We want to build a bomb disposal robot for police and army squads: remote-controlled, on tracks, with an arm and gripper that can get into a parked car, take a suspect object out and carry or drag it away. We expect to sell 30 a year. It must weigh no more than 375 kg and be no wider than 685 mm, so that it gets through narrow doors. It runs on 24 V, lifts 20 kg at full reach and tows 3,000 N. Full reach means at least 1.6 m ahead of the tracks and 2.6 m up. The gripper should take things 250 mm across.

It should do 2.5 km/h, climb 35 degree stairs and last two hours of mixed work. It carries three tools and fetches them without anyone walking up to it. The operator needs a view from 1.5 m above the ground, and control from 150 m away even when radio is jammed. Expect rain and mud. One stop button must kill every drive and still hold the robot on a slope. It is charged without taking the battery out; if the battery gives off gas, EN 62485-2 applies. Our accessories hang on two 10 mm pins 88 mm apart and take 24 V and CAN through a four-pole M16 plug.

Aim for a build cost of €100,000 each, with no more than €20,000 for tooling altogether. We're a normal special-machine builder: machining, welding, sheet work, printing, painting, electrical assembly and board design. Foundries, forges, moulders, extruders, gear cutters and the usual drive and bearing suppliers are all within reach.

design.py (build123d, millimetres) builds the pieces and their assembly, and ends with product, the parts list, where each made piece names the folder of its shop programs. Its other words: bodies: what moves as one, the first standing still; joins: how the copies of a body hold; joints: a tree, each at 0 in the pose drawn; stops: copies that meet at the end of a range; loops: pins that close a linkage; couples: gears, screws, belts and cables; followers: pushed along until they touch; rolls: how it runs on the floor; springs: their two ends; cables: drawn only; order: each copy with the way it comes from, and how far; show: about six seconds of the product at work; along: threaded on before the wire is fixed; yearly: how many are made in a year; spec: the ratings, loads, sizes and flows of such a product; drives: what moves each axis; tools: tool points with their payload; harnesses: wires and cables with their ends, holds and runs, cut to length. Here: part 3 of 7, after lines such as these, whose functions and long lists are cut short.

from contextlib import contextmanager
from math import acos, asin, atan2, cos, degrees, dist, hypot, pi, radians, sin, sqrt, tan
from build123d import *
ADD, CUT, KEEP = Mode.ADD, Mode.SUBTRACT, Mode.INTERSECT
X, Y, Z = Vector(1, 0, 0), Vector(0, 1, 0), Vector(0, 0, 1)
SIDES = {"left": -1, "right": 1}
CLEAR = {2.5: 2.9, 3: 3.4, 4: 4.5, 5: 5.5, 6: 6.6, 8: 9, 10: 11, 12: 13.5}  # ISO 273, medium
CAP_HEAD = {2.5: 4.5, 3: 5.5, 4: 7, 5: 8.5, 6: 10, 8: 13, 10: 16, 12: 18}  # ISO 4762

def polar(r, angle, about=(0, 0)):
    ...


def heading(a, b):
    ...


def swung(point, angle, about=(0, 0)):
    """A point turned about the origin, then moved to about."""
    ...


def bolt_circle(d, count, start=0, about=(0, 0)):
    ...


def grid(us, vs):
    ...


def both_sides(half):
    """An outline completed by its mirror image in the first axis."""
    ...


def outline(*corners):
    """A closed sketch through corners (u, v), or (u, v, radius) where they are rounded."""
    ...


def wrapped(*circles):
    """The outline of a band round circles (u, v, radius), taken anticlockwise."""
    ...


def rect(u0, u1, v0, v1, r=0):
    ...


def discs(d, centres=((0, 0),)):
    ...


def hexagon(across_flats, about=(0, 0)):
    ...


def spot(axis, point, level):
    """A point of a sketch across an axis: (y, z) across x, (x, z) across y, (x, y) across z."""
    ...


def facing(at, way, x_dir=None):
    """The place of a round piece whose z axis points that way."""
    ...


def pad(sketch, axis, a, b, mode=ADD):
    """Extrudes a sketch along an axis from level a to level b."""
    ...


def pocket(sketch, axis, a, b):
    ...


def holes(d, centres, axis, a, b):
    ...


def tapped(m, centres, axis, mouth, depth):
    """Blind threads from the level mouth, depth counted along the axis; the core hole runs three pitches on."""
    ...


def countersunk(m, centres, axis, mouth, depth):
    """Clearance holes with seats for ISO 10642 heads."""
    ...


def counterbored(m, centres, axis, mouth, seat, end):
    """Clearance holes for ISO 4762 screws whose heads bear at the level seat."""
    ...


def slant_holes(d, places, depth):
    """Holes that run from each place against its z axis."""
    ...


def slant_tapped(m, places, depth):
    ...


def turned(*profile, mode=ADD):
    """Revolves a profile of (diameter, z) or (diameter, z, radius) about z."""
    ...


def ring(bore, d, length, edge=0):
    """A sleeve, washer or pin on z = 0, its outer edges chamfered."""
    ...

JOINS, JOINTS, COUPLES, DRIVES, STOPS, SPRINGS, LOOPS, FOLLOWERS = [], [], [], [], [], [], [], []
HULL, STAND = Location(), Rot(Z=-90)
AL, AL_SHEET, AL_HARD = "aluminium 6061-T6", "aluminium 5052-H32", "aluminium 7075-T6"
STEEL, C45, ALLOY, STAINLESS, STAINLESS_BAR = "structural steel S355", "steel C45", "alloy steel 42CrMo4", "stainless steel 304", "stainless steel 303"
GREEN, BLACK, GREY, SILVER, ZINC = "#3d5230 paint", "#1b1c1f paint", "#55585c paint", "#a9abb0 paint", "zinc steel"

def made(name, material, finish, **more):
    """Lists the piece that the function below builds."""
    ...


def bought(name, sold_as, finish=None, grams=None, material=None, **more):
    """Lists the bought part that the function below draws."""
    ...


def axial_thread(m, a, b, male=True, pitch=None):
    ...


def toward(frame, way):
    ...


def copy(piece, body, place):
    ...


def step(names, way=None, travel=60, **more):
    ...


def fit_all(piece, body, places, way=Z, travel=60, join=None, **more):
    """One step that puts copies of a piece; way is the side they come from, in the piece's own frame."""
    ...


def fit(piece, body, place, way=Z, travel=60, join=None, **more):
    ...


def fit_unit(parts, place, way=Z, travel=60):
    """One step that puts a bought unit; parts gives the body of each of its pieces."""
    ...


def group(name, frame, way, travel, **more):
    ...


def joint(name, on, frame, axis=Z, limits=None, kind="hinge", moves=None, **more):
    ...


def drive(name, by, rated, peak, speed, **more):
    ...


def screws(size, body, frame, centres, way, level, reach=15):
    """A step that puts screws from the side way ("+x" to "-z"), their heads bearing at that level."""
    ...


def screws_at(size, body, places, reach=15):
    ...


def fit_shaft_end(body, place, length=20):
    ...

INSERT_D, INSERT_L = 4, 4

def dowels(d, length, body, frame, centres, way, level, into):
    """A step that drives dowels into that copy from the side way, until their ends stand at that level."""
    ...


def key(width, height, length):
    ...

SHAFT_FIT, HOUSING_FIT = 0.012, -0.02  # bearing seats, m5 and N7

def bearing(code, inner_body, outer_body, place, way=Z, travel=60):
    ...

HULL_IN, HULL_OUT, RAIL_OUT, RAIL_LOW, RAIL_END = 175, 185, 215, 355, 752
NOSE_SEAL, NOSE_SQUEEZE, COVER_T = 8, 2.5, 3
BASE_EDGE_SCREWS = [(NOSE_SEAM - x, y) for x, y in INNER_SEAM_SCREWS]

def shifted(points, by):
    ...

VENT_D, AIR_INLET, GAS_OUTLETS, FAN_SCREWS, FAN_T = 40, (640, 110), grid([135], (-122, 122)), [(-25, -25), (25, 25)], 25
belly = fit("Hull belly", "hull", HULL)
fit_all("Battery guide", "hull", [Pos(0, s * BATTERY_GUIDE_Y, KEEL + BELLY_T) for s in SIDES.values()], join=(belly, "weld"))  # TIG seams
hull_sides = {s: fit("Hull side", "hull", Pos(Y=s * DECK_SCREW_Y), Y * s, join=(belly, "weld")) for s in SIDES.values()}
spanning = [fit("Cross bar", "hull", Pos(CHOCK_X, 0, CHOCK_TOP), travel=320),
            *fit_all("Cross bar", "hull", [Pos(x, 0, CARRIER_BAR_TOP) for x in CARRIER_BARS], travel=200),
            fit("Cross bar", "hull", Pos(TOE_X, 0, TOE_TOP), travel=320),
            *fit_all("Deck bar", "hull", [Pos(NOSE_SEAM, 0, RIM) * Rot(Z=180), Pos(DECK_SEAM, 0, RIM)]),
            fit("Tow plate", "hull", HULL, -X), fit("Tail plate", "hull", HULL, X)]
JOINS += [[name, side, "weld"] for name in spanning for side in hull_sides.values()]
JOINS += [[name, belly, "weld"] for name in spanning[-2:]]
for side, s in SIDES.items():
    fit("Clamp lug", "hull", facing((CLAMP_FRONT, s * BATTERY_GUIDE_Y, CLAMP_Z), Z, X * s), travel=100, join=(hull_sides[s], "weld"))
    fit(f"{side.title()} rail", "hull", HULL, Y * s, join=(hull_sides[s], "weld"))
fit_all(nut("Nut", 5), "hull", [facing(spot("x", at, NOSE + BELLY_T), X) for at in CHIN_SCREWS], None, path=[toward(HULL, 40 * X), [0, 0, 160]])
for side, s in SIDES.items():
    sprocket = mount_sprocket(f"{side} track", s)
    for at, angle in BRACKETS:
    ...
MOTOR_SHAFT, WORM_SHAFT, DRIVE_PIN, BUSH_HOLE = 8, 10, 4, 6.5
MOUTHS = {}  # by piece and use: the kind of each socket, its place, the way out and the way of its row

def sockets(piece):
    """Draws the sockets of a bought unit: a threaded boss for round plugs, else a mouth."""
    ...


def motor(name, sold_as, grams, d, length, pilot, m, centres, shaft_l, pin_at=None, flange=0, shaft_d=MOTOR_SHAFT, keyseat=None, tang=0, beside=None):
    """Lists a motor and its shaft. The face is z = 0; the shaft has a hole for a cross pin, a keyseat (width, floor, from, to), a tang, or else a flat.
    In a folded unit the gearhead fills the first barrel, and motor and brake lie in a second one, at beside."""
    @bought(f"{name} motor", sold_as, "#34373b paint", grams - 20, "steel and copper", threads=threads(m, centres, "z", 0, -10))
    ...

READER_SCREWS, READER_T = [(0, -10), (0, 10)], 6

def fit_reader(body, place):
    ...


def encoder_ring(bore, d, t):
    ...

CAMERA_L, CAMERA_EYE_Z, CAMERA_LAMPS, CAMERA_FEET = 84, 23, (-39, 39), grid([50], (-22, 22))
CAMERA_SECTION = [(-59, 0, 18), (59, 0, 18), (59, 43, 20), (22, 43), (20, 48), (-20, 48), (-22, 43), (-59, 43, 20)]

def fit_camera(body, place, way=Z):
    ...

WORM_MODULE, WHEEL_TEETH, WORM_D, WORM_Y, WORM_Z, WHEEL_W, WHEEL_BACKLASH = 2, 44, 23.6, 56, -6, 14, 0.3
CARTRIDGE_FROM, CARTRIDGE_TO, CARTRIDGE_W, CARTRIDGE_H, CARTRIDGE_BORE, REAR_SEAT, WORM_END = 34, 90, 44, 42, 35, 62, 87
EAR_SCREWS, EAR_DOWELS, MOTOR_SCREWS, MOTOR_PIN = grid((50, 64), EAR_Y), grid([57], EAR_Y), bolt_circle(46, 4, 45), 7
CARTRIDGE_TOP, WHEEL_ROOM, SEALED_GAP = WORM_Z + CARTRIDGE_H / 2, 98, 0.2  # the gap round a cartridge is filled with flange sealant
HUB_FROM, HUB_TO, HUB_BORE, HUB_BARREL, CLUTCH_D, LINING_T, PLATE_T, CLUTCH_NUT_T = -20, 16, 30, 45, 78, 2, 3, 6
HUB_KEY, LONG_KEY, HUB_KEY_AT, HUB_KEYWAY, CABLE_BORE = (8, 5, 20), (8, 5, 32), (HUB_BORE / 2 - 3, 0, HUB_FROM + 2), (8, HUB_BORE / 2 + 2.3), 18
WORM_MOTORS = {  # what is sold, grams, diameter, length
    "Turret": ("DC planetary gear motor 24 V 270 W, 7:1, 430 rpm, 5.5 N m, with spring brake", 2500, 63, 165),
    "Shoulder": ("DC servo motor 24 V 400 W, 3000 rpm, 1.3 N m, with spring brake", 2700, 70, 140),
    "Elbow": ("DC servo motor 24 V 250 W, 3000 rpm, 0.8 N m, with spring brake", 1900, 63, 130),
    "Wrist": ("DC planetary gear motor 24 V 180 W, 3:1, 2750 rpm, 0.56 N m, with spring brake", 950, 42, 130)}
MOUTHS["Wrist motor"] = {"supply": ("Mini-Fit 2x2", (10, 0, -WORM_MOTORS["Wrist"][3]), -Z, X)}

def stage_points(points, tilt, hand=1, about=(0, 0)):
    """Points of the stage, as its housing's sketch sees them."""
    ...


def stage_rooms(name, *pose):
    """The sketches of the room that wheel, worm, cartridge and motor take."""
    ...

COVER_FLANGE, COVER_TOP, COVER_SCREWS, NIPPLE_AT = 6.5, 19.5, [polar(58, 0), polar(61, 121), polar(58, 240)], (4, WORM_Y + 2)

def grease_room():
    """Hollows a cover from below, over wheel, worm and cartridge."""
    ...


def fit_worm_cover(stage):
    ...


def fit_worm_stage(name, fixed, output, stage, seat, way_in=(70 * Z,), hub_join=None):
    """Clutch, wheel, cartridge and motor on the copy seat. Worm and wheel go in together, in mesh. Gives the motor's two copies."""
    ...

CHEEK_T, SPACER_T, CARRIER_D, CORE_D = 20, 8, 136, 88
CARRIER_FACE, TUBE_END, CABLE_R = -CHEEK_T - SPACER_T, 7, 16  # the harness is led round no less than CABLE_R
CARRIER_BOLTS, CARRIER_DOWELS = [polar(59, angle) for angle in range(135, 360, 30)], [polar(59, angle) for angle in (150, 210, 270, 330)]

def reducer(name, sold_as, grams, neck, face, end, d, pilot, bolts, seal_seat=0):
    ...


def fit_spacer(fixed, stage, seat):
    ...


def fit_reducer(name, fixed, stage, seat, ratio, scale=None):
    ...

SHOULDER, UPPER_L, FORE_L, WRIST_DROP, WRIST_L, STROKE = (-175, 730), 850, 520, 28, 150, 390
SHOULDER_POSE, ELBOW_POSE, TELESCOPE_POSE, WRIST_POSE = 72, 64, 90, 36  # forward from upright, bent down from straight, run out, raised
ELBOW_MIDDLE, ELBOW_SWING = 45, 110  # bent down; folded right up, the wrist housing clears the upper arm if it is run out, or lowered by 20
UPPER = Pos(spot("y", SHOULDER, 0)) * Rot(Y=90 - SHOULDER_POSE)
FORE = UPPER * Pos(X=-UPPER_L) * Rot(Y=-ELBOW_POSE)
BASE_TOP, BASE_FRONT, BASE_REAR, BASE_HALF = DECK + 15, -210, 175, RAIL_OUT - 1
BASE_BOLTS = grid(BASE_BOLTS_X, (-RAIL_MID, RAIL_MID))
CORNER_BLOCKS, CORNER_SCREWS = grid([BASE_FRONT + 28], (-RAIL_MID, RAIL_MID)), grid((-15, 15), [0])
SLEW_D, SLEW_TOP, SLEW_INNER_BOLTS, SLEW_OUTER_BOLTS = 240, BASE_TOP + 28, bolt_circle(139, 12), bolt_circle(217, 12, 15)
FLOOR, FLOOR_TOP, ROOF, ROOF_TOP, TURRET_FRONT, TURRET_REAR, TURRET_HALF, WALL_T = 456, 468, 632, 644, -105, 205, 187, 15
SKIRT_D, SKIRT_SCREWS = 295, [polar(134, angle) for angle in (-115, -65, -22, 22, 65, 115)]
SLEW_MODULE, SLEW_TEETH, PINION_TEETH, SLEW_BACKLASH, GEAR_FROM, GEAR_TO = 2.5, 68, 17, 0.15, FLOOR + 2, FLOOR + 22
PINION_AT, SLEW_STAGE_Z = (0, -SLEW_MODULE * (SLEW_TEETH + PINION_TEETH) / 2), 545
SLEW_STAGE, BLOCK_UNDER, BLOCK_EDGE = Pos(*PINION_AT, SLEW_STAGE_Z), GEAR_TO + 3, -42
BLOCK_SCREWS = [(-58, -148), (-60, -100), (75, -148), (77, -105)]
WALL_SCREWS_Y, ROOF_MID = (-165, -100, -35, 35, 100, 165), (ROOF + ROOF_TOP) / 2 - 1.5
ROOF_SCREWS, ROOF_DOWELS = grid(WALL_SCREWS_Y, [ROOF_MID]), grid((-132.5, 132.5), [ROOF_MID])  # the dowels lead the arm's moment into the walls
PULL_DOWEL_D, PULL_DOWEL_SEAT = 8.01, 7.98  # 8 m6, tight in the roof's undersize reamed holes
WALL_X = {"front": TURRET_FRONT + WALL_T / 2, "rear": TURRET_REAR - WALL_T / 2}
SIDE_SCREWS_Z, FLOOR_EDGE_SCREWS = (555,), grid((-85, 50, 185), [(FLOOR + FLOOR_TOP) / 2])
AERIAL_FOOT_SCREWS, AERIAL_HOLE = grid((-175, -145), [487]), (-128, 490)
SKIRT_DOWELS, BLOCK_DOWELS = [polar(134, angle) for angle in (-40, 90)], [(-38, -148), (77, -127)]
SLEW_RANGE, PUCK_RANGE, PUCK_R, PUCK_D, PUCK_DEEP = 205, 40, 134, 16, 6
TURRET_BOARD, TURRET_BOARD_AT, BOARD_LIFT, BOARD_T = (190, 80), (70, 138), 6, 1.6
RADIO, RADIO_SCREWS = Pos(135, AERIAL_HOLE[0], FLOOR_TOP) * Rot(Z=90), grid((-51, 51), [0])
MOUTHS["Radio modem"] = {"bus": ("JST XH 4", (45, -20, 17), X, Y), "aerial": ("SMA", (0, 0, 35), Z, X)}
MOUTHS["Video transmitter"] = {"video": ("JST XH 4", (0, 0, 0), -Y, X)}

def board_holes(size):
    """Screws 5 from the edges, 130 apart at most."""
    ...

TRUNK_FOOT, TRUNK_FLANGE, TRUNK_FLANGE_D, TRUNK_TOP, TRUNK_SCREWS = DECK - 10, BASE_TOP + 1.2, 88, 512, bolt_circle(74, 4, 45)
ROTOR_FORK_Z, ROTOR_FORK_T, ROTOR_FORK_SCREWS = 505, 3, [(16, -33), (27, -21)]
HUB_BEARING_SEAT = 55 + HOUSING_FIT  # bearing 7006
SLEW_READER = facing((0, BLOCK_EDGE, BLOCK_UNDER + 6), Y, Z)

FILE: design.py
@made("Slew block", AL, "aluminium")
def make_slew_block():
    wheel, worm, cartridge, motor_room = stage_rooms("Turret", 0, 1, PINION_AT)
    seat = SLEW_STAGE_Z + HUB_FROM
    with BuildPart() as block:
        pad(outline((-71, -160, 8), (88, -160, 8), (88, -13, 4), (18, -13, 6), (6, -31.5, 11), (-24, -31.5, 8), (-45, BLOCK_EDGE, 11), (-71, BLOCK_EDGE, 8)), "z", FLOOR_TOP, SLEW_STAGE_Z)
        pocket(discs(182) + discs(62, [PINION_AT]), "z", FLOOR_TOP, BLOCK_UNDER)
        pocket(rect(-90, 36, BLOCK_EDGE, 20, 11), "z", FLOOR_TOP, ROTOR_FORK_Z)
        pocket(wheel + worm, "z", seat, SLEW_STAGE_Z)
        pocket(cartridge + motor_room, "z", SLEW_STAGE_Z + CARTRIDGE_TOP - CARTRIDGE_H - SEALED_GAP, SLEW_STAGE_Z)
        tapped(4, shifted(COVER_SCREWS, PINION_AT), "z", SLEW_STAGE_Z, -11)
        tapped(4, ROTOR_FORK_SCREWS, "z", ROTOR_FORK_Z, 8.5)
        for d, z0, z1 in ((48, BLOCK_UNDER, seat), (HUB_BEARING_SEAT, BLOCK_UNDER, BLOCK_UNDER + 13), (HUB_BEARING_SEAT, seat - 13, seat)):
            holes(d, [PINION_AT], "z", z0, z1)
        tapped(6, shifted(EAR_SCREWS, PINION_AT), "z", SLEW_STAGE_Z, -12)
        holes(4, shifted(EAR_DOWELS, PINION_AT), "z", SLEW_STAGE_Z - 11, SLEW_STAGE_Z)
        holes(10, BLOCK_DOWELS, "z", FLOOR_TOP, FLOOR_TOP + 14)
        counterbored(8, BLOCK_SCREWS, "z", SLEW_STAGE_Z, FLOOR_TOP + 49, FLOOR_TOP)
        tapped(3, [(y, BLOCK_UNDER + 6) for _, y in READER_SCREWS], "y", BLOCK_EDGE, -6)
    return block.part


@made("Pinion spacer", STAINLESS_BAR, "stainless steel")
def make_pinion_spacer():  # between the inner rings, as long as the block's shoulder
    return ring(HUB_BORE + 0.3, 37, SLEW_STAGE_Z + HUB_FROM - BLOCK_UNDER - 2 * 13, 0.3)


FRONT_CAMERA = Pos(TURRET_FRONT + 3 + CAMERA_L / 2, 0, 553)
CAMERA_WINDOW, CAMERA_SHELF_T = (-62, 62, -3, 51, 8), 15
BREATHER_AT, FRONT_SCREWS = (-135, 595), grid((-98, 98), [510])
SHELF_SCREWS, HOOD_SCREWS = grid((-30, 30), [FRONT_CAMERA.position.Z - 10]), grid((-104, 104), [495])
MOTOR_HOOD_L, MOTOR_HOOD_TOP, MOTOR_HOOD_FALL, CATCH_Y = 92, 628, 12, 64
CATCHES = [facing((TURRET_REAR, s * CATCH_Y, MOTOR_HOOD_TOP), (MOTOR_HOOD_FALL, 0, MOTOR_HOOD_L)) for s in SIDES.values()]
KEEPERS = [Pos(place.position) for place in CATCHES]
CATCH_T, CATCH_SCREWS, KEEPER_SCREWS = 2, grid([56], (-11, 11)), grid((-11, 11), [9])
CATCH = "stainless toggle catch 75 x 30 with keeper, 500 N"


def turret_wall(which):
    x = WALL_X[which]
    out = 1 if x > 0 else -1
    with BuildPart() as wall:
        pad(rect(-TURRET_HALF, TURRET_HALF, FLOOR_TOP, ROOF_TOP), "x", x - WALL_T / 2, x + WALL_T / 2)
        countersunk(6, ROOF_SCREWS, "x", x + out * WALL_T / 2, -out * WALL_T)
        holes(8, ROOF_DOWELS, "x", x - WALL_T / 2, x + WALL_T / 2)
        tapped(6, grid([x], WALL_SCREWS_Y), "z", FLOOR_TOP, 15)
        for s in SIDES.values():
            tapped(5, grid([x], SIDE_SCREWS_Z), "y", s * TURRET_HALF, -s * 11)
    return wall.part

@made("Turret front", AL, BLACK)
def make_turret_front():
    sill = FRONT_CAMERA.position.Z
    with BuildPart() as wall:
        add(turret_wall("front"))
        pocket(Pos(0, sill) * rect(*CAMERA_WINDOW), "x", TURRET_FRONT, TURRET_FRONT + WALL_T)
        countersunk(4, SHELF_SCREWS, "x", TURRET_FRONT, WALL_T)
        pocket(discs(12, [BREATHER_AT]) + discs(5, FRONT_SCREWS), "x", TURRET_FRONT, TURRET_FRONT + WALL_T)
    return wall.part


@bought("Breather", "membrane breather M12 x 1.5, IP67", "black plastic", 4, "PA6", threads=axial_thread(12, 0, -8, pitch=1.5))
def make_breather():
    with BuildPart() as breather:
        pad(hexagon(17), "z", 0, 3)
        turned((0, -8), (12, -8), (12, 3), (16, 3), (16, 9, 2), (0, 9))
        holes(6, [(0, 0)], "z", -8, 6.5)
        holes(2, [(0, 5)], "x", -8, 8)
    return breather.part


@made("Camera gasket", "rubber EPDM", "black rubber")
def make_camera_gasket():  # closed all round, and 0.5 larger than its window
    with BuildPart() as gasket:
        pad(rect(-62.5, 62.5, -3.5, 51.5, 8.5) - outline(*CAMERA_SECTION), "x", -CAMERA_L / 2, 6 - CAMERA_L / 2)
    return gasket.part


@made("Turret back", AL, BLACK)
def make_turret_back():
    with BuildPart() as wall:
        add(turret_wall("rear"))
        pocket(rect(-92, 92, 490, 615, 10) + discs(BUSH_HOLE, [AERIAL_HOLE]), "x", TURRET_REAR - WALL_T, TURRET_REAR)
        holes(5, HOOD_SCREWS + AERIAL_FOOT_SCREWS, "x", TURRET_REAR - WALL_T, TURRET_REAR)
        for s in SIDES.values():
            tapped(3, shifted(KEEPER_SCREWS, (s * CATCH_Y, MOTOR_HOOD_TOP)), "x", TURRET_REAR, -9)
    return wall.part


@made("Camera shelf", AL, BLACK)
def make_camera_shelf():
    at, inside = FRONT_CAMERA.position, TURRET_FRONT + WALL_T
    with BuildPart() as shelf:
        pad(outline(*both_sides([(inside, 39), (inside + 20, 39, 3), (inside + 55, 30, 10), (at.X + 58, 30, 4), (at.X + 58, 14, 2), (at.X + 44, 14, 11)])), "z", at.Z - CAMERA_SHELF_T, at.Z)
        holes(4, shifted(CAMERA_FEET, (at.X, 0)), "z", at.Z - CAMERA_SHELF_T, at.Z)
        tapped(4, SHELF_SCREWS, "x", inside, 12)
    return shelf.part


@made("Motor hood", "PA12", BLACK)
def make_motor_hood():
    x0, x1, top, low = TURRET_REAR, TURRET_REAR + MOTOR_HOOD_L, MOTOR_HOOD_TOP, MOTOR_HOOD_TOP - MOTOR_HOOD_FALL
    seats = [place * Pos(at) for place in CATCHES for at in CATCH_SCREWS]
    with BuildPart() as hood:
        pad(outline((x0, 474), (x1, 490, 6), (x1, low, 6), (x0, top)), "y", -97, 97)
        pad(rect(-112, 112, 474, top, 6) - discs(CLEAR[5], HOOD_SCREWS), "x", x0, x0 + 4)
        pocket(outline((x0, 477), (x1 - 3, 492.5, 3), (x1 - 3, low - 2.5, 3), (x0, top - 3)), "y", -94, 94)
        with Locations(*[seat * Pos(Z=-4.5) for seat in seats]):
            Cylinder(5, 7)
        slant_holes(INSERT_D, seats, INSERT_L + 2)
    return hood.part


@bought("Hood catch", CATCH, "stainless steel", material="stainless steel")
def make_hood_catch():  # drawn shut, past its centre, as one solid
    with BuildPart() as catch:
        pad(rect(46, 70, -15, 15, 3) - discs(CLEAR[3], CATCH_SCREWS), "z", 0, CATCH_T)
        pad(outline((46, CATCH_T), (68, CATCH_T), (72, 6), (96, 5), (96, 9, 1.5), (46, 14, 4)), "y", -7, 7)
        pad(rect(19, 52, -7.5, 7.5, 3) - rect(22, 49, -4.5, 4.5), "z", 8, 11)
    return catch.part


@bought("Catch keeper", CATCH, "stainless steel", material="stainless steel")
def make_catch_keeper():
    with BuildPart() as keeper:
        pad(rect(-15, 15, 1, 15, 2) - discs(CLEAR[3], KEEPER_SCREWS), "x", 0, CATCH_T)
        pad(outline((0, 1), (29, 1, 4), (29, 13, 4), (20, 13), (20, 10), (23.3, 10), (23.3, 4), (14, 4), (6, 13), (0, 13)), "y", -4, 4)
    return keeper.part


NOSE_R, TOWER_RIM, BARREL_Y, LINER_Y, CHEEK_Y, SHOULDER_TILT = 86, 10, 46, 80, 105, 23
TOWER = [(*SHOULDER, NOSE_R), (TURRET_REAR - 6, ROOF_TOP + 6, 6), (134, 779, 6)]
TOWER_ROOM = [(*SHOULDER, NOSE_R - TOWER_RIM), (174, ROOF_TOP + 21, 11), (124, 765, 11)]
TOWER_COVER_SCREWS = [*[polar(NOSE_R - 5, a, SHOULDER) for a in (90, 180, 270)], (-99, ROOF_TOP + 5), (197, ROOF_TOP + 6), (133, 779), (-15, 795)]
LINER_SCREWS = [(-110, 804.5), (100, 783.5), (-20, ROOF_TOP + 5), (150, ROOF_TOP + 5)]
TOWER_BOLTS_X, TOWER_DOWELS_X, TOWER_WAY, LOOP_GLAND = (-80, -45, 125, 172), (-62, 140), (105, 155), (172, -60)
SHOULDER_STAGE = facing(spot("y", SHOULDER, -CHEEK_Y - CHEEK_T), -Y) * Rot(Z=-SHOULDER_TILT)
READER_AT = polar(51, 0, SHOULDER)
SHOULDER_READER = facing(spot("y", READER_AT, CHEEK_Y + CHEEK_T), Y)
TOWER_SLOPE = heading(TOWER[2], TOWER[0]) - degrees(acos((6 - NOSE_R) / dist(TOWER[2][:2], SHOULDER)))  # the way its top faces
TOWER_TOP = facing(spot("y", polar(6, TOWER_SLOPE, TOWER[2]), 156), spot("y", polar(1, TOWER_SLOPE), 0)) * Pos(X=-70)
PEDESTAL_SCREWS, TOWER_GLAND, TOWER_SOCKET = grid([-32], (-15, 15)), (-85, 0), (-118, 0)


def tower_top_places(points, lift=0):
    return [TOWER_TOP * Pos(*at, lift) for at in points]


@made("Turret roof", AL, BLACK)
def make_turret_roof():
    x0, x1 = TURRET_FRONT + WALL_T, TURRET_REAR - WALL_T
    with BuildPart() as roof:
        pad(rect(x0, x1, -TURRET_HALF, TURRET_HALF), "z", ROOF - 3, ROOF_TOP)
        for s in SIDES.values():
            holes(CLEAR[10], grid(TOWER_BOLTS_X, [s * (CHEEK_Y + CHEEK_T / 2)]), "z", ROOF - 3, ROOF_TOP)
            holes(8, grid(TOWER_DOWELS_X, [s * (CHEEK_Y + CHEEK_T / 2)]), "z", ROOF - 3, ROOF_TOP)
            holes(24, [(TOWER_WAY[0], s * TOWER_WAY[1])], "z", ROOF - 3, ROOF_TOP)
        holes(25, [LOOP_GLAND], "z", ROOF - 3, ROOF_TOP)
        for x, depth in ((x0, 12), (x1, -12)):
            tapped(6, ROOF_SCREWS, "x", x, depth)
        for x, depth in ((x0, 17), (x1, -17)):
            holes(PULL_DOWEL_SEAT, ROOF_DOWELS, "x", x, x + depth)
    return roof.part


@bought("Pull dowel", "hardened dowel pin ISO 8735, 8 m6 x 30, tapped for a puller", "blackened steel", material="steel")
def make_pull_dowel():
    with BuildPart() as pin:
        turned((0, -30), (6.4, -30), (PULL_DOWEL_D, -28), (PULL_DOWEL_D, -0.5), (7, 0), (4.2, 0), (4.2, -12), (0, -12))
    return pin.part


def tower(s):
    inside = s * (CHEEK_Y + CHEEK_T)
    with BuildPart() as shell:
        pad(wrapped(*TOWER), "y", s * CHEEK_Y, s * TURRET_HALF)
        pocket(wrapped(*TOWER_ROOM), "y", inside, s * TURRET_HALF)
        tapped(5, TOWER_COVER_SCREWS, "y", s * TURRET_HALF, -s * 11)
        tapped(5, LINER_SCREWS, "y", s * CHEEK_Y, s * 12)
        tapped(10, grid(TOWER_BOLTS_X, [s * (CHEEK_Y + CHEEK_T / 2)]), "z", ROOF_TOP, 22)
        holes(8, grid(TOWER_DOWELS_X, [s * (CHEEK_Y + CHEEK_T / 2)]), "z", ROOF_TOP, ROOF_TOP + 13)
        holes(24, [(TOWER_WAY[0], s * TOWER_WAY[1])], "z", ROOF_TOP, ROOF_TOP + TOWER_RIM)
    return shell.part


@made("Left tower", AL, BLACK)
def make_left_tower():
    pose, y0, y1 = (SHOULDER_TILT, 1, SHOULDER), -CHEEK_Y, -CHEEK_Y - CHEEK_T
    *rooms, motor_room = stage_rooms("Shoulder", *pose)
    with BuildPart() as shell:
        add(tower(-1))
        for room in rooms:
            pocket(room, "y", y0, y1)
        corners = stage_points([(83, 92.5, 6.5), (83, 19.5, 6.5), (238, 19.5, 6.5)], *pose)
        pocket(outline(*corners, (105, corners[2][1], 6.5), (105, 712, 6.5)), "y", y0, y1)
        holes(CLEAR[8], stage_points(CARRIER_BOLTS, *pose), "y", y0, y1)
        for d, centres in ((6, EAR_SCREWS), (4, EAR_DOWELS), (12, CARRIER_DOWELS)):
            holes(d, stage_points(centres, *pose), "y", y0, y1)
        tapped(4, stage_points(COVER_SCREWS, *pose), "y", y1, 11)
    return shell.part


@made("Right tower", AL, BLACK)
def make_right_tower():
    inside = CHEEK_Y + CHEEK_T
    with BuildPart() as shell:
        add(tower(1))
        holes(88, [SHOULDER], "y", CHEEK_Y, inside)
        holes(95 + HOUSING_FIT, [SHOULDER], "y", CHEEK_Y + 2, inside)  # bearing 6012
        pocket(outline((-95, 682, 12), (125, 682, 12), (100, 760, 12), (-95, 778, 12)), "y", CHEEK_Y, inside)
        tapped(3, shifted(READER_SCREWS, READER_AT), "y", inside, -6)
        slant_holes(5, tower_top_places(PEDESTAL_SCREWS), TOWER_RIM + 2)
        slant_holes(12, tower_top_places([TOWER_GLAND]), TOWER_RIM + 2)
        slant_holes(16, tower_top_places([TOWER_SOCKET]), TOWER_RIM + 2)
    return shell.part


def tower_liner(s):
    with BuildPart() as liner:
        pad(wrapped(*TOWER), "y", s * LINER_Y, s * CHEEK_Y)
        pad(discs(2 * NOSE_R - 1, [SHOULDER]), "y", s * BARREL_Y, s * LINER_Y)
        pocket(wrapped(*TOWER_ROOM), "y", s * (LINER_Y + 3), s * CHEEK_Y)
        holes(CARRIER_D + 6, [SHOULDER], "y", s * BARREL_Y, s * CHEEK_Y)
        holes(CLEAR[5], LINER_SCREWS, "y", s * LINER_Y, s * CHEEK_Y)
    return liner.part


@bought("Face seal", "axial face seal 148 x 156, low friction coated", "black rubber", material="rubber NBR")
def make_face_seal():
    return ring(148, 156, 1.3)


@made("Left liner", AL, BLACK)
def make_left_liner():
    return tower_liner(-1)


@made("Right liner", AL, BLACK)
def make_right_liner():
    return tower_liner(1)


SIDE_COVER_SCREWS = TOWER_COVER_SCREWS + grid(WALL_X.values(), SIDE_SCREWS_Z) + FLOOR_EDGE_SCREWS
TURRET_PLUG, TRANSMITTER_AT, TRANSMITTER_SCREWS = (135, 660), (-45, 600), [(-30, -55), (30, 70)]
SERVICE_D, CAP_BAR_T = 30, 4  # the openings under the service caps
TRANSMITTER = Pos(spot("y", TRANSMITTER_AT, TURRET_HALF + COVER_T))


def side_cover(s):
    with BuildPart() as cover:
        pad(wrapped(*TOWER) + rect(TURRET_FRONT, TURRET_REAR, FLOOR, ROOF_TOP + 6), "y", s * TURRET_HALF, s * (TURRET_HALF + COVER_T))
        holes(CLEAR[5], SIDE_COVER_SCREWS, "y", 0, s * RAIL_OUT)
    return cover.part


@made("Left turret cover", AL_SHEET, BLACK)
def make_left_turret_cover():
    with BuildPart() as cover:
        add(side_cover(-1))
        holes(SERVICE_D, [TURRET_PLUG], "y", 0, -RAIL_OUT)
    return cover.part


@made("Right turret cover", AL_SHEET, BLACK)
def make_right_turret_cover():
    with BuildPart() as cover:
        add(side_cover(1))
        holes(4, shifted(TRANSMITTER_SCREWS, TRANSMITTER_AT), "y", 0, RAIL_OUT)
        holes(24, [TRANSMITTER_AT], "y", 0, RAIL_OUT)
    return cover.part


@made("Service cap", AL, "aluminium")
def make_service_cap():
    """It shuts an inspection opening: at the shoulder motor's brake, and at the telescope's belt."""
    with BuildPart() as cap:
        turned((0, -2), (SERVICE_D - 1.4, -2), (SERVICE_D - 0.4, -1.5), (SERVICE_D - 0.4, 0), (42, 0), (42, 3), (38, 5), (0, 5))
        countersunk(5, [(0, 0)], "z", 5, -7)
    return cap.part


@made("Cap bar", STAINLESS, "stainless steel")
def make_cap_bar():  # it bridges the opening from inside
    with BuildPart() as bar:
        pad(rect(-21, 21, -5.5, 5.5, 2) - discs(5), "z", -CAP_BAR_T, 0)
    return bar.part


def fit_service_cap(body, place, sheet):
    fit("Service cap", body, place)
    fit("Cap bar", body, place * Pos(Z=-sheet), -Z)
    screws("Sunk M5x16", body, place, [(0, 0)], "+z", 5)


PEDESTAL_TILT, PEDESTAL_H = 20, 28
REAR_CAMERA = Pos(Z=PEDESTAL_H) * Rot(Y=PEDESTAL_TILT) * Pos(X=42) * Rot(Z=180)


@made("Camera pedestal", AL, BLACK)
def make_camera_pedestal():
    with BuildPart() as pedestal:
        pad(outline((-40, 0), (12, 0), polar(12 / cos(radians(PEDESTAL_TILT)), -PEDESTAL_TILT, (0, PEDESTAL_H)),
                    polar(-20 / cos(radians(PEDESTAL_TILT)), -PEDESTAL_TILT, (0, PEDESTAL_H)), (-20, 6, 6.5), (-40, 6)), "y", -28, 28)
        holes(CLEAR[5], PEDESTAL_SCREWS, "z", 0, 6)
        slant_tapped(4, [REAR_CAMERA * Pos(*at) for at in CAMERA_FEET], 8)
    return pedestal.part


AERIAL_AT = (TURRET_REAR + 30, -160)


@made("Aerial foot", AL, "aluminium")
def make_aerial_foot():
    with BuildPart() as foot:
        pad(outline(*[(x, AERIAL_AT[1] + y, *r) for x, y, *r in both_sides([(TURRET_REAR, 22), (TURRET_REAR + 8, 22), (TURRET_REAR + 8, 9.5), (AERIAL_AT[0] + 12, 9.5, 6)])]), "z", 482, 492)
        holes(8, [AERIAL_AT], "z", 482, 492)
        holes(CLEAR[5], AERIAL_FOOT_SCREWS, "x", TURRET_REAR, TURRET_REAR + 8)
    return foot.part


@bought("Aerial", "collinear aerial 2.4 GHz, 385 long, on an M8 stud", "#e4e4df plastic", 160, "glass fibre", threads=axial_thread(8, 0, -10))
def make_aerial():
    with BuildPart() as aerial:
        turned((0, -10), (8, -10), (8, 0), (18, 0), (18, 14), (10, 18), (10, 42), (17, 42), (17, 58), (11, 58), (11, 230), (17, 232), (17, 385, 6), (0, 385))
    return aerial.part


@bought("Video transmitter", "COFDM video transmitter with whip aerial, 24 V 15 W", BLACK, 650, "aluminium")
def make_video_transmitter():
    with BuildPart() as unit:
        pad(rect(-40, 40, -65, 80, 5), "y", 0, 48)
        pad(discs(10, [(0, 28)]), "z", 80, 105)
        pad(discs(4, [(0, 28)]), "z", 105, 400)
        counterbored(4, TRANSMITTER_SCREWS, "y", 48, 7, 0)
        sockets("Video transmitter")
    return unit.part


# ---------------------------------------------------------------- upper arm

SPINE_HALF, SHELL_Y, ROOT_R, HEAD_R, HUB_R, SHELL_IN, SHELL_WALL, SHELL_FLOOR, SHELL_EDGE = 10, 40, 75, 82, 80, 3, 3, 2.5, 2.5
ELBOW_AT, ELBOW_TILT, ROOT_BOLTS, ROOT_PILOT, ELBOW_BOLTS, ELBOW_PILOT = (-UPPER_L, 0), 19, bolt_circle(140, 12, 15), 100, bolt_circle(128, 12, 15), 108
ELBOW_STAGE = facing((-UPPER_L, SPINE_HALF, 0), Y) * Rot(Z=-ELBOW_TILT)
ELBOW_READER = ELBOW_STAGE * Rot(Z=-20) * Pos(75, 0, -CHEEK_T) * Rot(X=180)
SHELL_SCREWS = {s: grid([x + 8 * s for x in (-125, -270, -415, -560, -690)], (-52, 52)) for s in SIDES.values()}
BUFFERS_X, SHELL_SEAMS = (-275, -315, -355), (-330, -490)
ARM_BOARD, ARM_BOARD_AT, BOARD_BAY_Y = (240, 72), (-340, 0), -6
ARM_TAPER = degrees(asin((HEAD_R - ROOT_R) / UPPER_L))
UNDERSIDE = Rot(Y=-ARM_TAPER) * facing((0, 0, -ROOT_R), -Z)  # x along the spine's lower edge, z out of it
# The shoulder loop ends in a block on the left shell; the block's z is outward, and its y points up the conduit
LOOP_AT, LOOP_LEAN, LOOP_BLOCK_T, LOOP_WAY, LOOP_WAY_D, LOOP_SCREWS, CONDUIT_D = (-216, -33), -40, 37, (0, -17.5), 16, grid((-19, 19), [-19]), 19.4
LOOP_BLOCK = UPPER * facing(spot("y", LOOP_AT, -SHELL_Y), -Y) * Rot(Z=LOOP_LEAN)
FORE_IN, ELBOW_SEAL, SPINE_WAY = -45, 143, (-125, -20)
ROOT_PLATE_SCREWS = grid((-165, -205), (-22, 22))
HUB_SCREWS = [[facing(spot("y", polar(HUB_R, angle), y), spot("y", polar(1, angle), 0)) for y in (-5, 5)] for angle in (-60, -30, 0)]
# The elbow's gear case, from the elbow's axis
SPLICE_BOLTS, CASE_TIE, CASE_SEAT, CASE_LEDGE, CASE_TOP, SPLICE_TOP = [(124, -63), (141, -62), (192, -62), (206, -38)], (84, 42), 10, 13, 18.5, 27
TRUMPET_D, TRUMPET_SEAT, TRUMPET_SCREWS = 86, HUB_TO + 0.4, bolt_circle(75, 3, 45)
reducer("Shoulder", "hollow cycloidal reducer 160, 51:1, 1200 N m at 1.4 rpm, on taper rollers", 8500, 52, 87, 91, 2 * HUB_R, ROOT_PILOT,
        [swung(at, SHOULDER_TILT + SHOULDER_POSE - 90) for at in ROOT_BOLTS])
reducer("Elbow", "flat hollow cycloidal reducer 150, 41:1, 650 N m at 1.7 rpm, on crossed rollers", 4300, 1, 27, 46, 150, ELBOW_PILOT,
        [swung(at, ELBOW_TILT - ELBOW_POSE) for at in ELBOW_BOLTS], ELBOW_SEAL)


def upper_arm_outline(inset):
    return wrapped((0, 0, ROOT_R - inset), (*ELBOW_AT, HEAD_R - inset))


@made("Arm spine", AL_HARD, BLACK)
def make_arm_spine():
    pose = (ELBOW_TILT, -1, ELBOW_AT)
    with BuildPart() as spine:
        pad(upper_arm_outline(0) + discs(2 * HUB_R) - discs(ROOT_PILOT + 0.05), "y", -SPINE_HALF, SPINE_HALF)
        pocket(rect(-600, -95, -43, 43, 12), "y", BOARD_BAY_Y, SPINE_HALF)
        holes(30, [SPINE_WAY], "y", -SPINE_HALF, SPINE_HALF)  # the harness's way
        for room in stage_rooms("Elbow", *pose):
            pocket(room, "y", -SPINE_HALF, SPINE_HALF)
        holes(CLEAR[8], ROOT_BOLTS + stage_points(CARRIER_BOLTS, *pose), "y", -SPINE_HALF, SPINE_HALF)
        for d, centres in ((6, EAR_SCREWS), (4, EAR_DOWELS), (12, CARRIER_DOWELS)):
            holes(d, stage_points(centres, *pose), "y", -SPINE_HALF, SPINE_HALF)
        holes(8, shifted(SPLICE_BOLTS, ELBOW_AT), "y", -SPINE_HALF, SPINE_HALF)
        holes(5, SHELL_SCREWS[1] + SHELL_SCREWS[-1], "y", -SPINE_HALF, SPINE_HALF)
        holes(3, shifted(board_holes(ARM_BOARD), ARM_BOARD_AT), "y", -SPINE_HALF, 0)
        slant_tapped(3, [ELBOW_READER * Pos(*at) for at in READER_SCREWS], 6)
        slant_tapped(4, sum(HUB_SCREWS, []), 9)
        slant_tapped(6, [UNDERSIDE * Pos(X=x) for x in BUFFERS_X], 12)
    return spine.part


def in_elbow_stage(*points):
    return stage_points(points, ELBOW_TILT, -1)


@made("Elbow gear case", AL_HARD, "aluminium")
def make_elbow_gear_case():
    """It closes the grease room, and splices the spine across the drive's window: from the reducer's eight bolts to four in the lower chord.
    When the turret's clutch slips against the hanging forearm (500 N m), the spine's ligament under the worm then sees 300 MPa."""
    r, boss = HEAD_R - SHELL_IN - SHELL_WALL - 2.5, (SHELL_SCREWS[1][-2][0] + UPPER_L, SHELL_SCREWS[1][-2][1])
    back, flank = CARTRIDGE_TO - 7, WORM_Y + WORM_MOTORS["Elbow"][2] / 2 + 1.5
    with BuildPart() as case:
        pad(outline(*in_elbow_stage((-r, r, r), (-r, -r, r), (218, -r, 8)), (200, flank, 4), (back, flank, 6.5), (back, 6, 6.5), (108, 6, 6), *in_elbow_stage((89, r, 8))), "z", 0, SPLICE_TOP)
        pocket(rect(-100, 120, -100, 6) + outline(*in_elbow_stage((156, -100), (230, -100), (230, 0), (156, 0))), "z", CASE_TOP, SPLICE_TOP)
        pocket(rect(76, 130, -100, 6, 6.5), "z", CASE_LEDGE, SPLICE_TOP)  # the harness is tied here
        grease_room()
        holes(68, [(0, 0)], "z", 0, SPLICE_TOP)
        holes(TRUMPET_D, [(0, 0)], "z", TRUMPET_SEAT, SPLICE_TOP)
        holes(3, TRUMPET_SCREWS, "z", 0, TRUMPET_SEAT)
        holes(CAP_HEAD[6] + 1, EAR_SCREWS, "z", 0, CARTRIDGE_TOP + 6.5)
        counterbored(8, CARRIER_BOLTS + in_elbow_stage(*SPLICE_BOLTS), "z", SPLICE_TOP, CASE_SEAT, 0)
        holes(14, in_elbow_stage(boss), "z", 0, SPLICE_TOP)
        holes(6, [NIPPLE_AT], "z", 0, SPLICE_TOP)
        holes(14, [NIPPLE_AT], "z", COVER_TOP, SPLICE_TOP)
    return case.part.rotate(Axis.Z, -ELBOW_TILT, transform=True)


@made("Cable trumpet", AL, "#6f7275 anodised aluminium")
def make_cable_trumpet():
    """The gear case's lid. It stands still with the upper arm, and leads the harness over the clutch into the reducer's tube."""
    with BuildPart() as trumpet:
        turned((12, 0), (29, 0), (29, HUB_TO - 1.8), (33.4, TRUMPET_SEAT), (TRUMPET_D - 0.1, TRUMPET_SEAT), (TRUMPET_D - 0.1, CASE_TOP), (12, CASE_TOP, CABLE_R))
        holes(30, [(0, 0)], "z", 0, TUBE_END - 2.5)
        holes(CABLE_BORE - 0.7, [(0, 0)], "z", 0, TUBE_END + 0.2)
        countersunk(3, TRUMPET_SCREWS, "z", CASE_TOP, TRUMPET_SEAT - CASE_TOP)
    return trumpet.part


def arm_shell(s):
    with BuildPart() as shell:
        pad(upper_arm_outline(SHELL_IN), "y", s * SPINE_HALF, s * SHELL_Y)
        chamfer(shell.faces().sort_by(Axis.Y)[-(s > 0)].edges(), SHELL_EDGE)
        room = outline((-92, -69.5, 8), (-92, 69.5, 8), (-UPPER_L, 76), (-UPPER_L, -76)) + discs(2 * (HEAD_R - SHELL_IN - SHELL_WALL), [ELBOW_AT])
        pocket(room - discs(12, SHELL_SCREWS[s]), "y", 0, s * (SHELL_Y - SHELL_FLOOR))
        pocket(discs(2 * NOSE_R) + rect(-55, HUB_R, -HUB_R, HUB_R), "y", 0, s * SHELL_Y)
        countersunk(5, SHELL_SCREWS[s], "y", s * SHELL_Y, -s * SHELL_Y)
        for x in SHELL_SEAMS:
            pocket(rect(x - 1.25, x + 1.25, -HEAD_R, HEAD_R), "y", s * (SHELL_Y - 0.6), s * SHELL_Y)
    return shell.part


@made("Left arm shell", AL, BLACK)
def make_left_arm_shell():
    with BuildPart() as shell:
        add(arm_shell(-1))
        holes(ELBOW_SEAL + 1.5, [ELBOW_AT], "y", 0, -SHELL_Y)
        holes(3, ROOT_PLATE_SCREWS, "y", 0, -SHELL_Y)
        for d, centres in ((LOOP_WAY_D, [LOOP_WAY]), (CLEAR[5], LOOP_SCREWS)):
            holes(d, [swung(at, LOOP_LEAN, LOOP_AT) for at in centres], "y", 0, -SHELL_Y)
    return shell.part


@made("Right arm shell", AL, BLACK)
def make_right_arm_shell():
    return arm_shell(1)


@bought("Elbow seal", "V-ring 143 x 152 x 5, stretched on from 136", "black rubber", material="rubber NBR")
def make_elbow_seal():  # its lip runs on the left shell
    with BuildPart() as seal:
        turned((ELBOW_SEAL - 0.7, 0), (152, 0), (152, 2.5), (147, 2.8), (152, 4.6), (151, 5.3), (ELBOW_SEAL - 0.7, 3.2))
    return seal.part


STUB_SEAT = CHEEK_Y + 2


@made("Stub axle", AL_HARD, BLACK)
def make_stub_axle():
    with BuildPart() as stub:
        turned((40, SPINE_HALF + 5), (0, SPINE_HALF + 5), (0, SPINE_HALF - 3), (ROOT_PILOT - 1, SPINE_HALF - 3), (ROOT_PILOT, SPINE_HALF - 2.5), (ROOT_PILOT, SPINE_HALF), (2 * HUB_R, SPINE_HALF), (2 * HUB_R, BARREL_Y - 3),
               (2 * HUB_R - 4, BARREL_Y - 1), (70, BARREL_Y - 1), (70, STUB_SEAT), (60 + SHAFT_FIT, STUB_SEAT), (60 + SHAFT_FIT, STUB_SEAT + 25), (58, STUB_SEAT + 26), (40, STUB_SEAT + 26))
        counterbored(8, ROOT_BOLTS, "z", BARREL_Y, 30, SPINE_HALF)
    return stub.part


@bought("Arm buffer", "rubber buffer 20 x 25 with an M6 stud", "black rubber", 18, "rubber", threads=axial_thread(6, 0, -10))
def make_arm_buffer():
    with BuildPart() as buffer:
        turned((0, -10), (6, -10), (6, 0), (20, 0), (20, 25, 2), (0, 25))
    return buffer.part


@made("Loop block", AL, BLACK)
def make_loop_block():
    """A conduit fitting is screwed into it; the harness turns inside it and goes on through the shell."""
    bore = [(0, LOOP_BLOCK_T / 2)]
    with BuildPart() as block:
        pad(outline((-25, 0), (-25, -32, 6), (25, -32, 6), (25, 0)), "z", 0, LOOP_BLOCK_T)
        holes(25, bore, "y", 0, -9.5)  # M25 x 1.5
        holes(23.5, bore, "y", 0, -26)
        with Locations(facing(spot("y", bore[0], -26), -Y)):  # the drill's point
            Cone(23.5 / 2, 0, 23.5 / 2 * tan(radians(20)), align=(Align.CENTER, Align.CENTER, Align.MIN), mode=CUT)
        holes(LOOP_WAY_D, [LOOP_WAY], "z", 0, LOOP_BLOCK_T / 2)
        tapped(5, LOOP_SCREWS, "z", 0, 11)
    return block.part


def bare_board(size):
    with BuildPart() as board:
        pad(rect(-size[0] / 2, size[0] / 2, -size[1] / 2, size[1] / 2) - discs(3.2, board_holes(size)), "z", 0, BOARD_T)
    return board.part


@made("Turret board", "FR4", "green")
def make_turret_board():
    return bare_board(TURRET_BOARD)


@made("Arm board", "FR4", "green")
def make_arm_board():
    return bare_board(ARM_BOARD)


@bought("Board spacer", "aluminium spacer 3.2 x 6 x 6", "aluminium", material="aluminium")
def make_board_spacer():
    return ring(3.2, 6, BOARD_LIFT)


def fit_board(piece, size, body, seat):
    fit_all("Board spacer", body, [seat * Pos(*at) for at in board_holes(size)])
    name = fit(piece, body, seat * Pos(Z=BOARD_LIFT))
    screws("Cap M3x12", body, seat, board_holes(size), "+z", BOARD_LIFT + BOARD_T)
    return name


TURRET_BOARD_SEAT, ARM_BOARD_SEAT = Pos(*TURRET_BOARD_AT, FLOOR_TOP), UPPER * facing(spot("y", ARM_BOARD_AT, BOARD_BAY_Y), Y)

def build_turret():
    fit("Base plate", "hull", HULL)
    screws("Button M10x35", "hull", HULL, BASE_BOLTS, "+z", BASE_TOP)
    screws("Button M5x35", "hull", HULL, BASE_EDGE_SCREWS, "+z", BASE_TOP)
    for at in CORNER_BLOCKS:
        fit("Lashing block", "hull", Pos(*at, BASE_TOP))
        screws("Cap M6x25", "hull", Pos(*at, BASE_TOP), CORNER_SCREWS, "+z", 13)
    fit_all("Vent plug", "hull", [Pos(*at, BASE_TOP) for at in GAS_OUTLETS])
    fit("Slip ring gasket", "hull", HULL)
    rotor = fit_unit({"Turret slip ring": "hull", "Turret slip ring rotor": "turret"}, HULL)[1]
    fit("Rotor cushion", "turret", HULL, join=(rotor, "press"))
    screws("Cap M4x16", "hull", HULL, TRUNK_SCREWS, "+z", TRUNK_FLANGE + 4)
    wire_trunk()
    with group("slew stop", HULL, Z, 30):
        puck = fit("Stop puck", "slew stop", Pos(PUCK_R, 0, BASE_TOP - PUCK_DEEP), join=(fit("Drag ring", "slew stop", HULL), "weld"))
    fit_unit({"Slewing ring inner": "hull", "Slewing ring outer": "turret"}, Pos(Z=BASE_TOP))
    gear = fit("Slew gear", "hull", HULL)
    screws("Sunk M8x70", "hull", HULL, SLEW_INNER_BOLTS, "+z", GEAR_TO)
    fit(encoder_ring(66, 86, 2), "hull", Pos(Z=GEAR_TO), join=(gear, "glue"))
    skirt = fit("Turret skirt", "turret", HULL)
    screws("Sunk M8x25", "turret", HULL, SLEW_OUTER_BOLTS, "+z", FLOOR)
    with group("turret box", HULL, Z, 60):
        floor = fit("Turret floor", "turret", HULL)
        dowels(10, 24, "turret", HULL, BLOCK_DOWELS, "+z", FLOOR + 24, floor)
        fit("Turret front", "turret", HULL)
        fit("Turret back", "turret", HULL)
        screws("Sunk M6x25", "turret", HULL, grid(WALL_X.values(), WALL_SCREWS_Y), "-z", FLOOR)
    dowels(10, 24, "turret", HULL, SKIRT_DOWELS, "+z", FLOOR_TOP, skirt)
    screws("Sunk M8x30", "turret", HULL, SKIRT_SCREWS, "+z", FLOOR_TOP)
    fit("Radio modem", "turret", RADIO, Z, 200)
    screws("Cap M4x10", "turret", RADIO, RADIO_SCREWS, "+z", 4)
    joint("turret", "hull", Pos(Z=SLEW_TOP - 13), Z, (-SLEW_RANGE, SLEW_RANGE))  # the controller keeps the arm off mast, hull and itself
    joint("slew stop", "hull", Pos(Z=BASE_TOP), Z, (-PUCK_RANGE, PUCK_RANGE))
    FOLLOWERS.append({"joint": "slew stop", "between": [puck, skirt], "pushed": True})
    joint("slew pinion", "turret", SLEW_STAGE * Pos(Z=-40))
    with group("slew drive", HULL, Z, 200):
        block = fit("Slew block", "turret", HULL)
        seated = [bearing("7006", "slew pinion", "turret", Pos(*PINION_AT, BLOCK_UNDER), -Z)]
        fit("Pinion spacer", "slew pinion", Pos(*PINION_AT, BLOCK_UNDER + 13))
        seated += [bearing("7006", "slew pinion", "turret", Pos(*PINION_AT, SLEW_STAGE_Z + HUB_FROM - 13))]
        pinion = fit("Slew pinion", "slew pinion", SLEW_STAGE, -Z, 100)
        fit(key(*LONG_KEY), "slew pinion", SLEW_STAGE * Pos(HUB_KEY_AT), None, path=[toward(HULL, 8 * X), [0, 0, 40]])
        fit("Rotor fork", "turret", HULL, -Z)
        screws("Cap M4x10", "turret", HULL, ROTOR_FORK_SCREWS, "-z", ROTOR_FORK_Z - ROTOR_FORK_T)
        fit_reader("turret", SLEW_READER)
    screws("Cap M8x60", "turret", HULL, BLOCK_SCREWS, "+z", FLOOR_TOP + 49)
    JOINS.extend([*pair, "press"] for rings in seated for pair in zip(rings, (pinion, block)))
    COUPLES.append({"follows": "slew pinion", "drive": "turret", "ratio": SLEW_TEETH / PINION_TEETH, "between": [pinion, gear]})
    drive("turret", fit_worm_stage("Turret", "turret", "slew pinion", SLEW_STAGE, block, (38 * Z, 80 * Y, 260 * X)), 400, 500, 15, brake=True)
    fit_shaft_end("slew pinion", SLEW_STAGE * Pos(Z=HUB_TO))
    fit_worm_cover(SLEW_STAGE)
    fit_board("Turret board", TURRET_BOARD, "turret", TURRET_BOARD_SEAT)
    fit("Camera shelf", "turret", HULL, Z, 100)
    screws("Sunk M4x25", "turret", HULL, SHELF_SCREWS, "-x", TURRET_FRONT)
    fit("Camera gasket", "turret", FRONT_CAMERA, -X, join=(fit_camera("turret", FRONT_CAMERA, -X), "glue"))
    joint("shoulder", "turret", UPPER, -Y, (-85 - SHOULDER_POSE, 144 - SHOULDER_POSE))
    with group("towers", HULL, Z, 80):
        fit_spacer("turret", SHOULDER_STAGE, fit("Left tower", "turret", HULL))
        fit("Face seal", "turret", facing(spot("y", SHOULDER, -BARREL_Y), Y), join=(fit("Left liner", "turret", HULL, Y), "glue"))
        screws("Button M5x35", "turret", HULL, LINER_SCREWS, "+y", -LINER_Y)
        drive("shoulder", fit_reducer("Shoulder", "turret", SHOULDER_STAGE, "Left tower-1", 51), 1200, 1500, 8, brake=True)
        screws("Cap M8x40", "turret", SHOULDER_STAGE, CARRIER_BOLTS, "+z", 0)
        fit_worm_cover(SHOULDER_STAGE)
        fit("Arm spine", "shoulder", UPPER, Y)
        for pair in HUB_SCREWS:
            screws_at("Button M4x8", "shoulder", [UPPER * place for place in pair])
        stub = fit("Stub axle", "shoulder", facing(spot("y", SHOULDER, 0), Y, (UPPER * Pos(X)).position - UPPER.position))
        screws("Cap M8x50", "shoulder", UPPER, ROOT_BOLTS, "+y", 30)
        with group("right tower", HULL, Y, 110):
            right = fit("Right tower", "turret", HULL)
            fit("Face seal", "turret", facing(spot("y", SHOULDER, BARREL_Y), -Y), join=(fit("Right liner", "turret", HULL, -Y), "glue"))
            screws("Button M5x35", "turret", HULL, LINER_SCREWS, "-y", LINER_Y)
        roof = fit("Turret roof", "turret", HULL, -Z)
        dowels(8, 26, "turret", HULL, grid(TOWER_DOWELS_X, [s * (CHEEK_Y + CHEEK_T / 2) for s in SIDES.values()]), "-z", ROOF - 3, roof)
        screws("Cap M10x35", "turret", HULL, grid(TOWER_BOLTS_X, [s * (CHEEK_Y + CHEEK_T / 2) for s in SIDES.values()]), "-z", ROOF - 3)
        inner, outer = bearing("6012", "shoulder", "turret", facing(spot("y", SHOULDER, STUB_SEAT), Y))
        JOINS.extend([[inner, stub, "press"], [outer, right, "press"]])
        fit(encoder_ring(60.05, 88, 5), "shoulder", facing(spot("y", SHOULDER, STUB_SEAT + 19), Y), join=(stub, "glue"))
        fit_reader("turret", SHOULDER_READER)
    for which, way, x in (("front", "-x", TURRET_FRONT), ("rear", "+x", TURRET_REAR)):
        fit_all("Pull dowel", "turret", [facing(spot("x", at, x), X if x > 0 else -X) for at in ROOF_DOWELS], travel=35, join=(roof, "press"))
        screws("Sunk M6x25", "turret", HULL, ROOF_SCREWS, way, x)
    fit("Capped socket", "turret", TOWER_TOP * Pos(TOWER_SOCKET))
    fit("Camera pedestal", "turret", TOWER_TOP)
    screws("Cap M5x16", "turret", TOWER_TOP, PEDESTAL_SCREWS, "+z", 6)
    fit_camera("turret", TOWER_TOP * REAR_CAMERA)


def build_upper_arm():
    joint("elbow", "shoulder", FORE * Pos(Y=FORE_IN), -Y, [ELBOW_MIDDLE + s * ELBOW_SWING - ELBOW_POSE for s in SIDES.values()])
    fit_reader("shoulder", UPPER * ELBOW_READER)
    fit_spacer("shoulder", UPPER * ELBOW_STAGE, "Arm spine-1")
    drive("elbow", fit_reducer("Elbow", "shoulder", UPPER * ELBOW_STAGE, "Arm spine-1", -41, encoder_ring(138, 150, 2)), 650, 800, 10, brake=True)
    stage = UPPER * ELBOW_STAGE
    fit("Elbow gear case", "shoulder", stage * Rot(Z=ELBOW_TILT))
    screws("Cap M8x50", "shoulder", stage, CARRIER_BOLTS, "+z", CASE_SEAT)
    screws("Cap M8x30", "shoulder", stage, in_elbow_stage(*SPLICE_BOLTS), "+z", CASE_SEAT)
    fit("Grease nipple", "shoulder", stage * Pos(*NIPPLE_AT, COVER_TOP))
    fit("Cable trumpet", "shoulder", stage)
    screws("Sunk M3x8", "shoulder", stage, TRUMPET_SCREWS, "+z", CASE_TOP)
    fit_board("Arm board", ARM_BOARD, "shoulder", ARM_BOARD_SEAT)
    fit_all("Arm buffer", "shoulder", [UPPER * UNDERSIDE * Pos(X=x) for x in BUFFERS_X])
    wire_elbow_drive()
    with group("left arm shell", UPPER, -Y, 60):
        fit("Left arm shell", "shoulder", UPPER)
        fit("Loop block", "shoulder", LOOP_BLOCK)
        screws("Button M5x12", "shoulder", LOOP_BLOCK, LOOP_SCREWS, "-z", -SHELL_FLOOR, 40)
    screws("Sunk M5x40", "shoulder", UPPER, SHELL_SCREWS[-1], "-y", -SHELL_Y)
    screws("Button M3x6", "shoulder", UPPER, ROOT_PLATE_SCREWS, "-y", -SHELL_Y)
    wire_shoulder_loop()
    fit("Elbow seal", "elbow", FORE * facing((0, FORE_IN, 0), Y), -Z, join=("Elbow reducer case-1", "press"))


def close_turret():  # covers, hood and shells of turret and arm lie on non-setting flange sealant, which is not drawn
    fit("Breather", "turret", facing(spot("x", BREATHER_AT, TURRET_FRONT), -X))
    screws("Button M5x10", "turret", HULL, FRONT_SCREWS, "-x", TURRET_FRONT)
    fit("Aerial foot", "turret", HULL, X)
    screws("Cap M5x16", "turret", HULL, AERIAL_FOOT_SCREWS, "+x", TURRET_REAR + 8)
    fit("Aerial", "turret", Pos(*AERIAL_AT, 492))
    wire_aerial()
    with group("left turret cover", HULL, -Y, 60):
        fit("Left turret cover", "turret", HULL)
        fit_service_cap("turret", facing(spot("y", TURRET_PLUG, -TURRET_HALF - COVER_T), -Y), COVER_T)
    fit("Right turret cover", "turret", HULL, Y)
    for s in SIDES.values():
        screws("Button M5x12", "turret", HULL, SIDE_COVER_SCREWS, "+y" if s > 0 else "-y", s * (TURRET_HALF + COVER_T))
    fit("Video transmitter", "turret", TRANSMITTER, Y)
    screws("Cap M4x10", "turret", TRANSMITTER, TRANSMITTER_SCREWS, "+y", 7)
    hood = fit("Motor hood", "turret", HULL, X, 100)
    screws("Button M5x12", "turret", HULL, HOOD_SCREWS, "+x", TURRET_REAR + 4)
    for catch, keeper in zip(CATCHES, KEEPERS):
        fit_all("Insert M3", "turret", [catch * Pos(at) for at in CATCH_SCREWS], travel=10, join=(hood, "press"))
        step([copy("Hood catch", "turret", catch), copy("Catch keeper", "turret", keeper)], toward(HULL, Z), 30)
        screws("Button M3x6", "turret", catch, CATCH_SCREWS, "+z", CATCH_T)
        screws("Cap M3x10", "turret", keeper, KEEPER_SCREWS, "+x", CATCH_T)
    fit("Right arm shell", "shoulder", UPPER, Y)
    screws("Sunk M5x40", "shoulder", UPPER, SHELL_SCREWS[1], "+y", SHELL_Y)


# ---------------------------------------------------------------- forearm and telescope

FORE_OUT, FORE_FLOOR, FORE_FRONT, FORE_REAR, FORE_LOW, FORE_WAIST, FORE_HIGH, FORE_BROW, FORE_RIM = -145, -55, -412, 272, -82, 60, 176, -108, 10
NARROW_X, NARROW_IN, NARROW_FLOOR = -260, -76, -81  # the front is narrower, for the wrist housing to swing past
FORE_OUTLINE = [(FORE_FRONT, FORE_LOW), (200, FORE_LOW, 8), (FORE_REAR, 45, 8), (FORE_REAR, FORE_HIGH, 5), (-85, FORE_HIGH, 5), (FORE_BROW, 155, 5),
                (FORE_BROW, FORE_WAIST, 11), (FORE_FRONT, FORE_WAIST)]
FORE_ROOM = [(NARROW_X + FORE_RIM, FORE_LOW + FORE_RIM, 11), (194, FORE_LOW + FORE_RIM, 11), (FORE_REAR - FORE_RIM, 48, 11), (FORE_REAR - FORE_RIM, FORE_HIGH - FORE_RIM, 11),
             (-81, FORE_HIGH - FORE_RIM, 11), (FORE_BROW + FORE_RIM, 151, 11), (FORE_BROW + FORE_RIM, FORE_WAIST - FORE_RIM, 20), (NARROW_X + FORE_RIM, FORE_WAIST - FORE_RIM, 11)]
FORE_COVER_SCREWS = [*grid((-375, -310, -235, -100, 50, 190), [FORE_LOW + 5]), (FORE_REAR - 5, 50), *grid((FORE_REAR - 7, 100, -80), [FORE_HIGH - 5.5]),
                     *grid((-125, -235, -310, -375), [FORE_WAIST - 5])]
TUBE, TUBE_WALL, TUBE_R, TUBE_AT, TUBE_REAR = (50, 100), 3, 4, (-113, -11), 140  # as (y, z)
TUBE_STOCK, STOCK_R, WIPER_T, WIPER_LIP, FORE_DRAINS = 1, 7, 1.5, 0.3, grid((-380, -235, 125), TUBE_AT[:1])
FORE_PLUG, FORE_COVER_T, BLOCK_REAR, FLANGE_T = (205, 2), 4, 94, 8
TUBE_FRONT = BLOCK_REAR + FLANGE_T - FORE_L
GUIDE_T, WIPER_SEAT = 25, FORE_FRONT - 0.8 * WIPER_T
GUIDES_X = (FORE_FRONT + GUIDE_T / 2, TUBE_REAR - STROKE - GUIDE_T / 2)
GUIDE_SCREWS_Y, BEZEL_T, BEZEL_SCREWS = (TUBE_AT[0] - 18, TUBE_AT[0] + 18), 4, grid((FORE_OUT + 6.5, NARROW_IN - 6.5), (FORE_LOW + 5.5, FORE_WAIST - 5.5))
GIB_X, GIB_Z = -352, TUBE_AT[1] + TUBE[1] / 2 + 0.1
GIB_STUDS = grid([GIB_X], GUIDE_SCREWS_Y)
NUT_FACE, NUT_SCREWS, TAIL_SCREWS = TUBE_REAR + 20, bolt_circle(41, 4, 45), grid([TUBE_REAR - 10], (-45, 12))
BULKHEAD, BULKHEAD_T, BULKHEAD_SCREWS_Z, PULLEY_AT, PULLEY_TEETH, BELT_PITCH, BELT_CENTRES = 178, 16, (-45, -5), 201, 20, 5, 120
BULKHEAD_FOOT, BULKHEAD_BACK = BULKHEAD - 24, BULKHEAD + BULKHEAD_T
BULKHEAD_SCREWS = grid((BULKHEAD_FOOT + 8, BULKHEAD_BACK - 8), BULKHEAD_SCREWS_Z)
FEED_MOTOR_AT, FEED_MOTOR_SCREWS, FEED_MOTOR_L = (TUBE_AT[0], TUBE_AT[1] + BELT_CENTRES), bolt_circle(40, 4, 45), 150
HEAD_ARM_AT, HEAD_ARM_SCREWS = (160, -170), grid((142, 178), (-125, -85))
BROW_SOCKETS, FORE_GLAND, BACK_SOCKET = [(-120, 128), (-82, 128), (-100, 92)], (-20, -100), (-100, 115)
HEEL_SCREWS, PLUG_SCREW = grid((152, 184), (-125, -95, -65)), [(172, -3)]  # they blank threads for accessories
SOCKET_WAY, SOCKET_PLATE_T, SOCKET_PLATE_SCREWS = 25, 10, grid((-126, -74), (62, 138))
MOUTHS["Telescope motor"] = {"supply": ("Mini-Fit 2x3", (0, 0, -FEED_MOTOR_L), -Z, X)}
motor("Telescope", "DC planetary gear motor 24 V 250 W, 5:1, 600 rpm, 3.8 N m, with slip clutch, multi-turn absolute encoder and 13 A Mini-Fit HCS socket", 1600, 52, FEED_MOTOR_L, 28, 4, FEED_MOTOR_SCREWS, 36)


def tube_section(grow=0, r=TUBE_R):
    (w, h), (y, z) = TUBE, TUBE_AT
    return rect(y - w / 2 - grow, y + w / 2 + grow, z - h / 2 - grow, z + h / 2 + grow, r + grow)
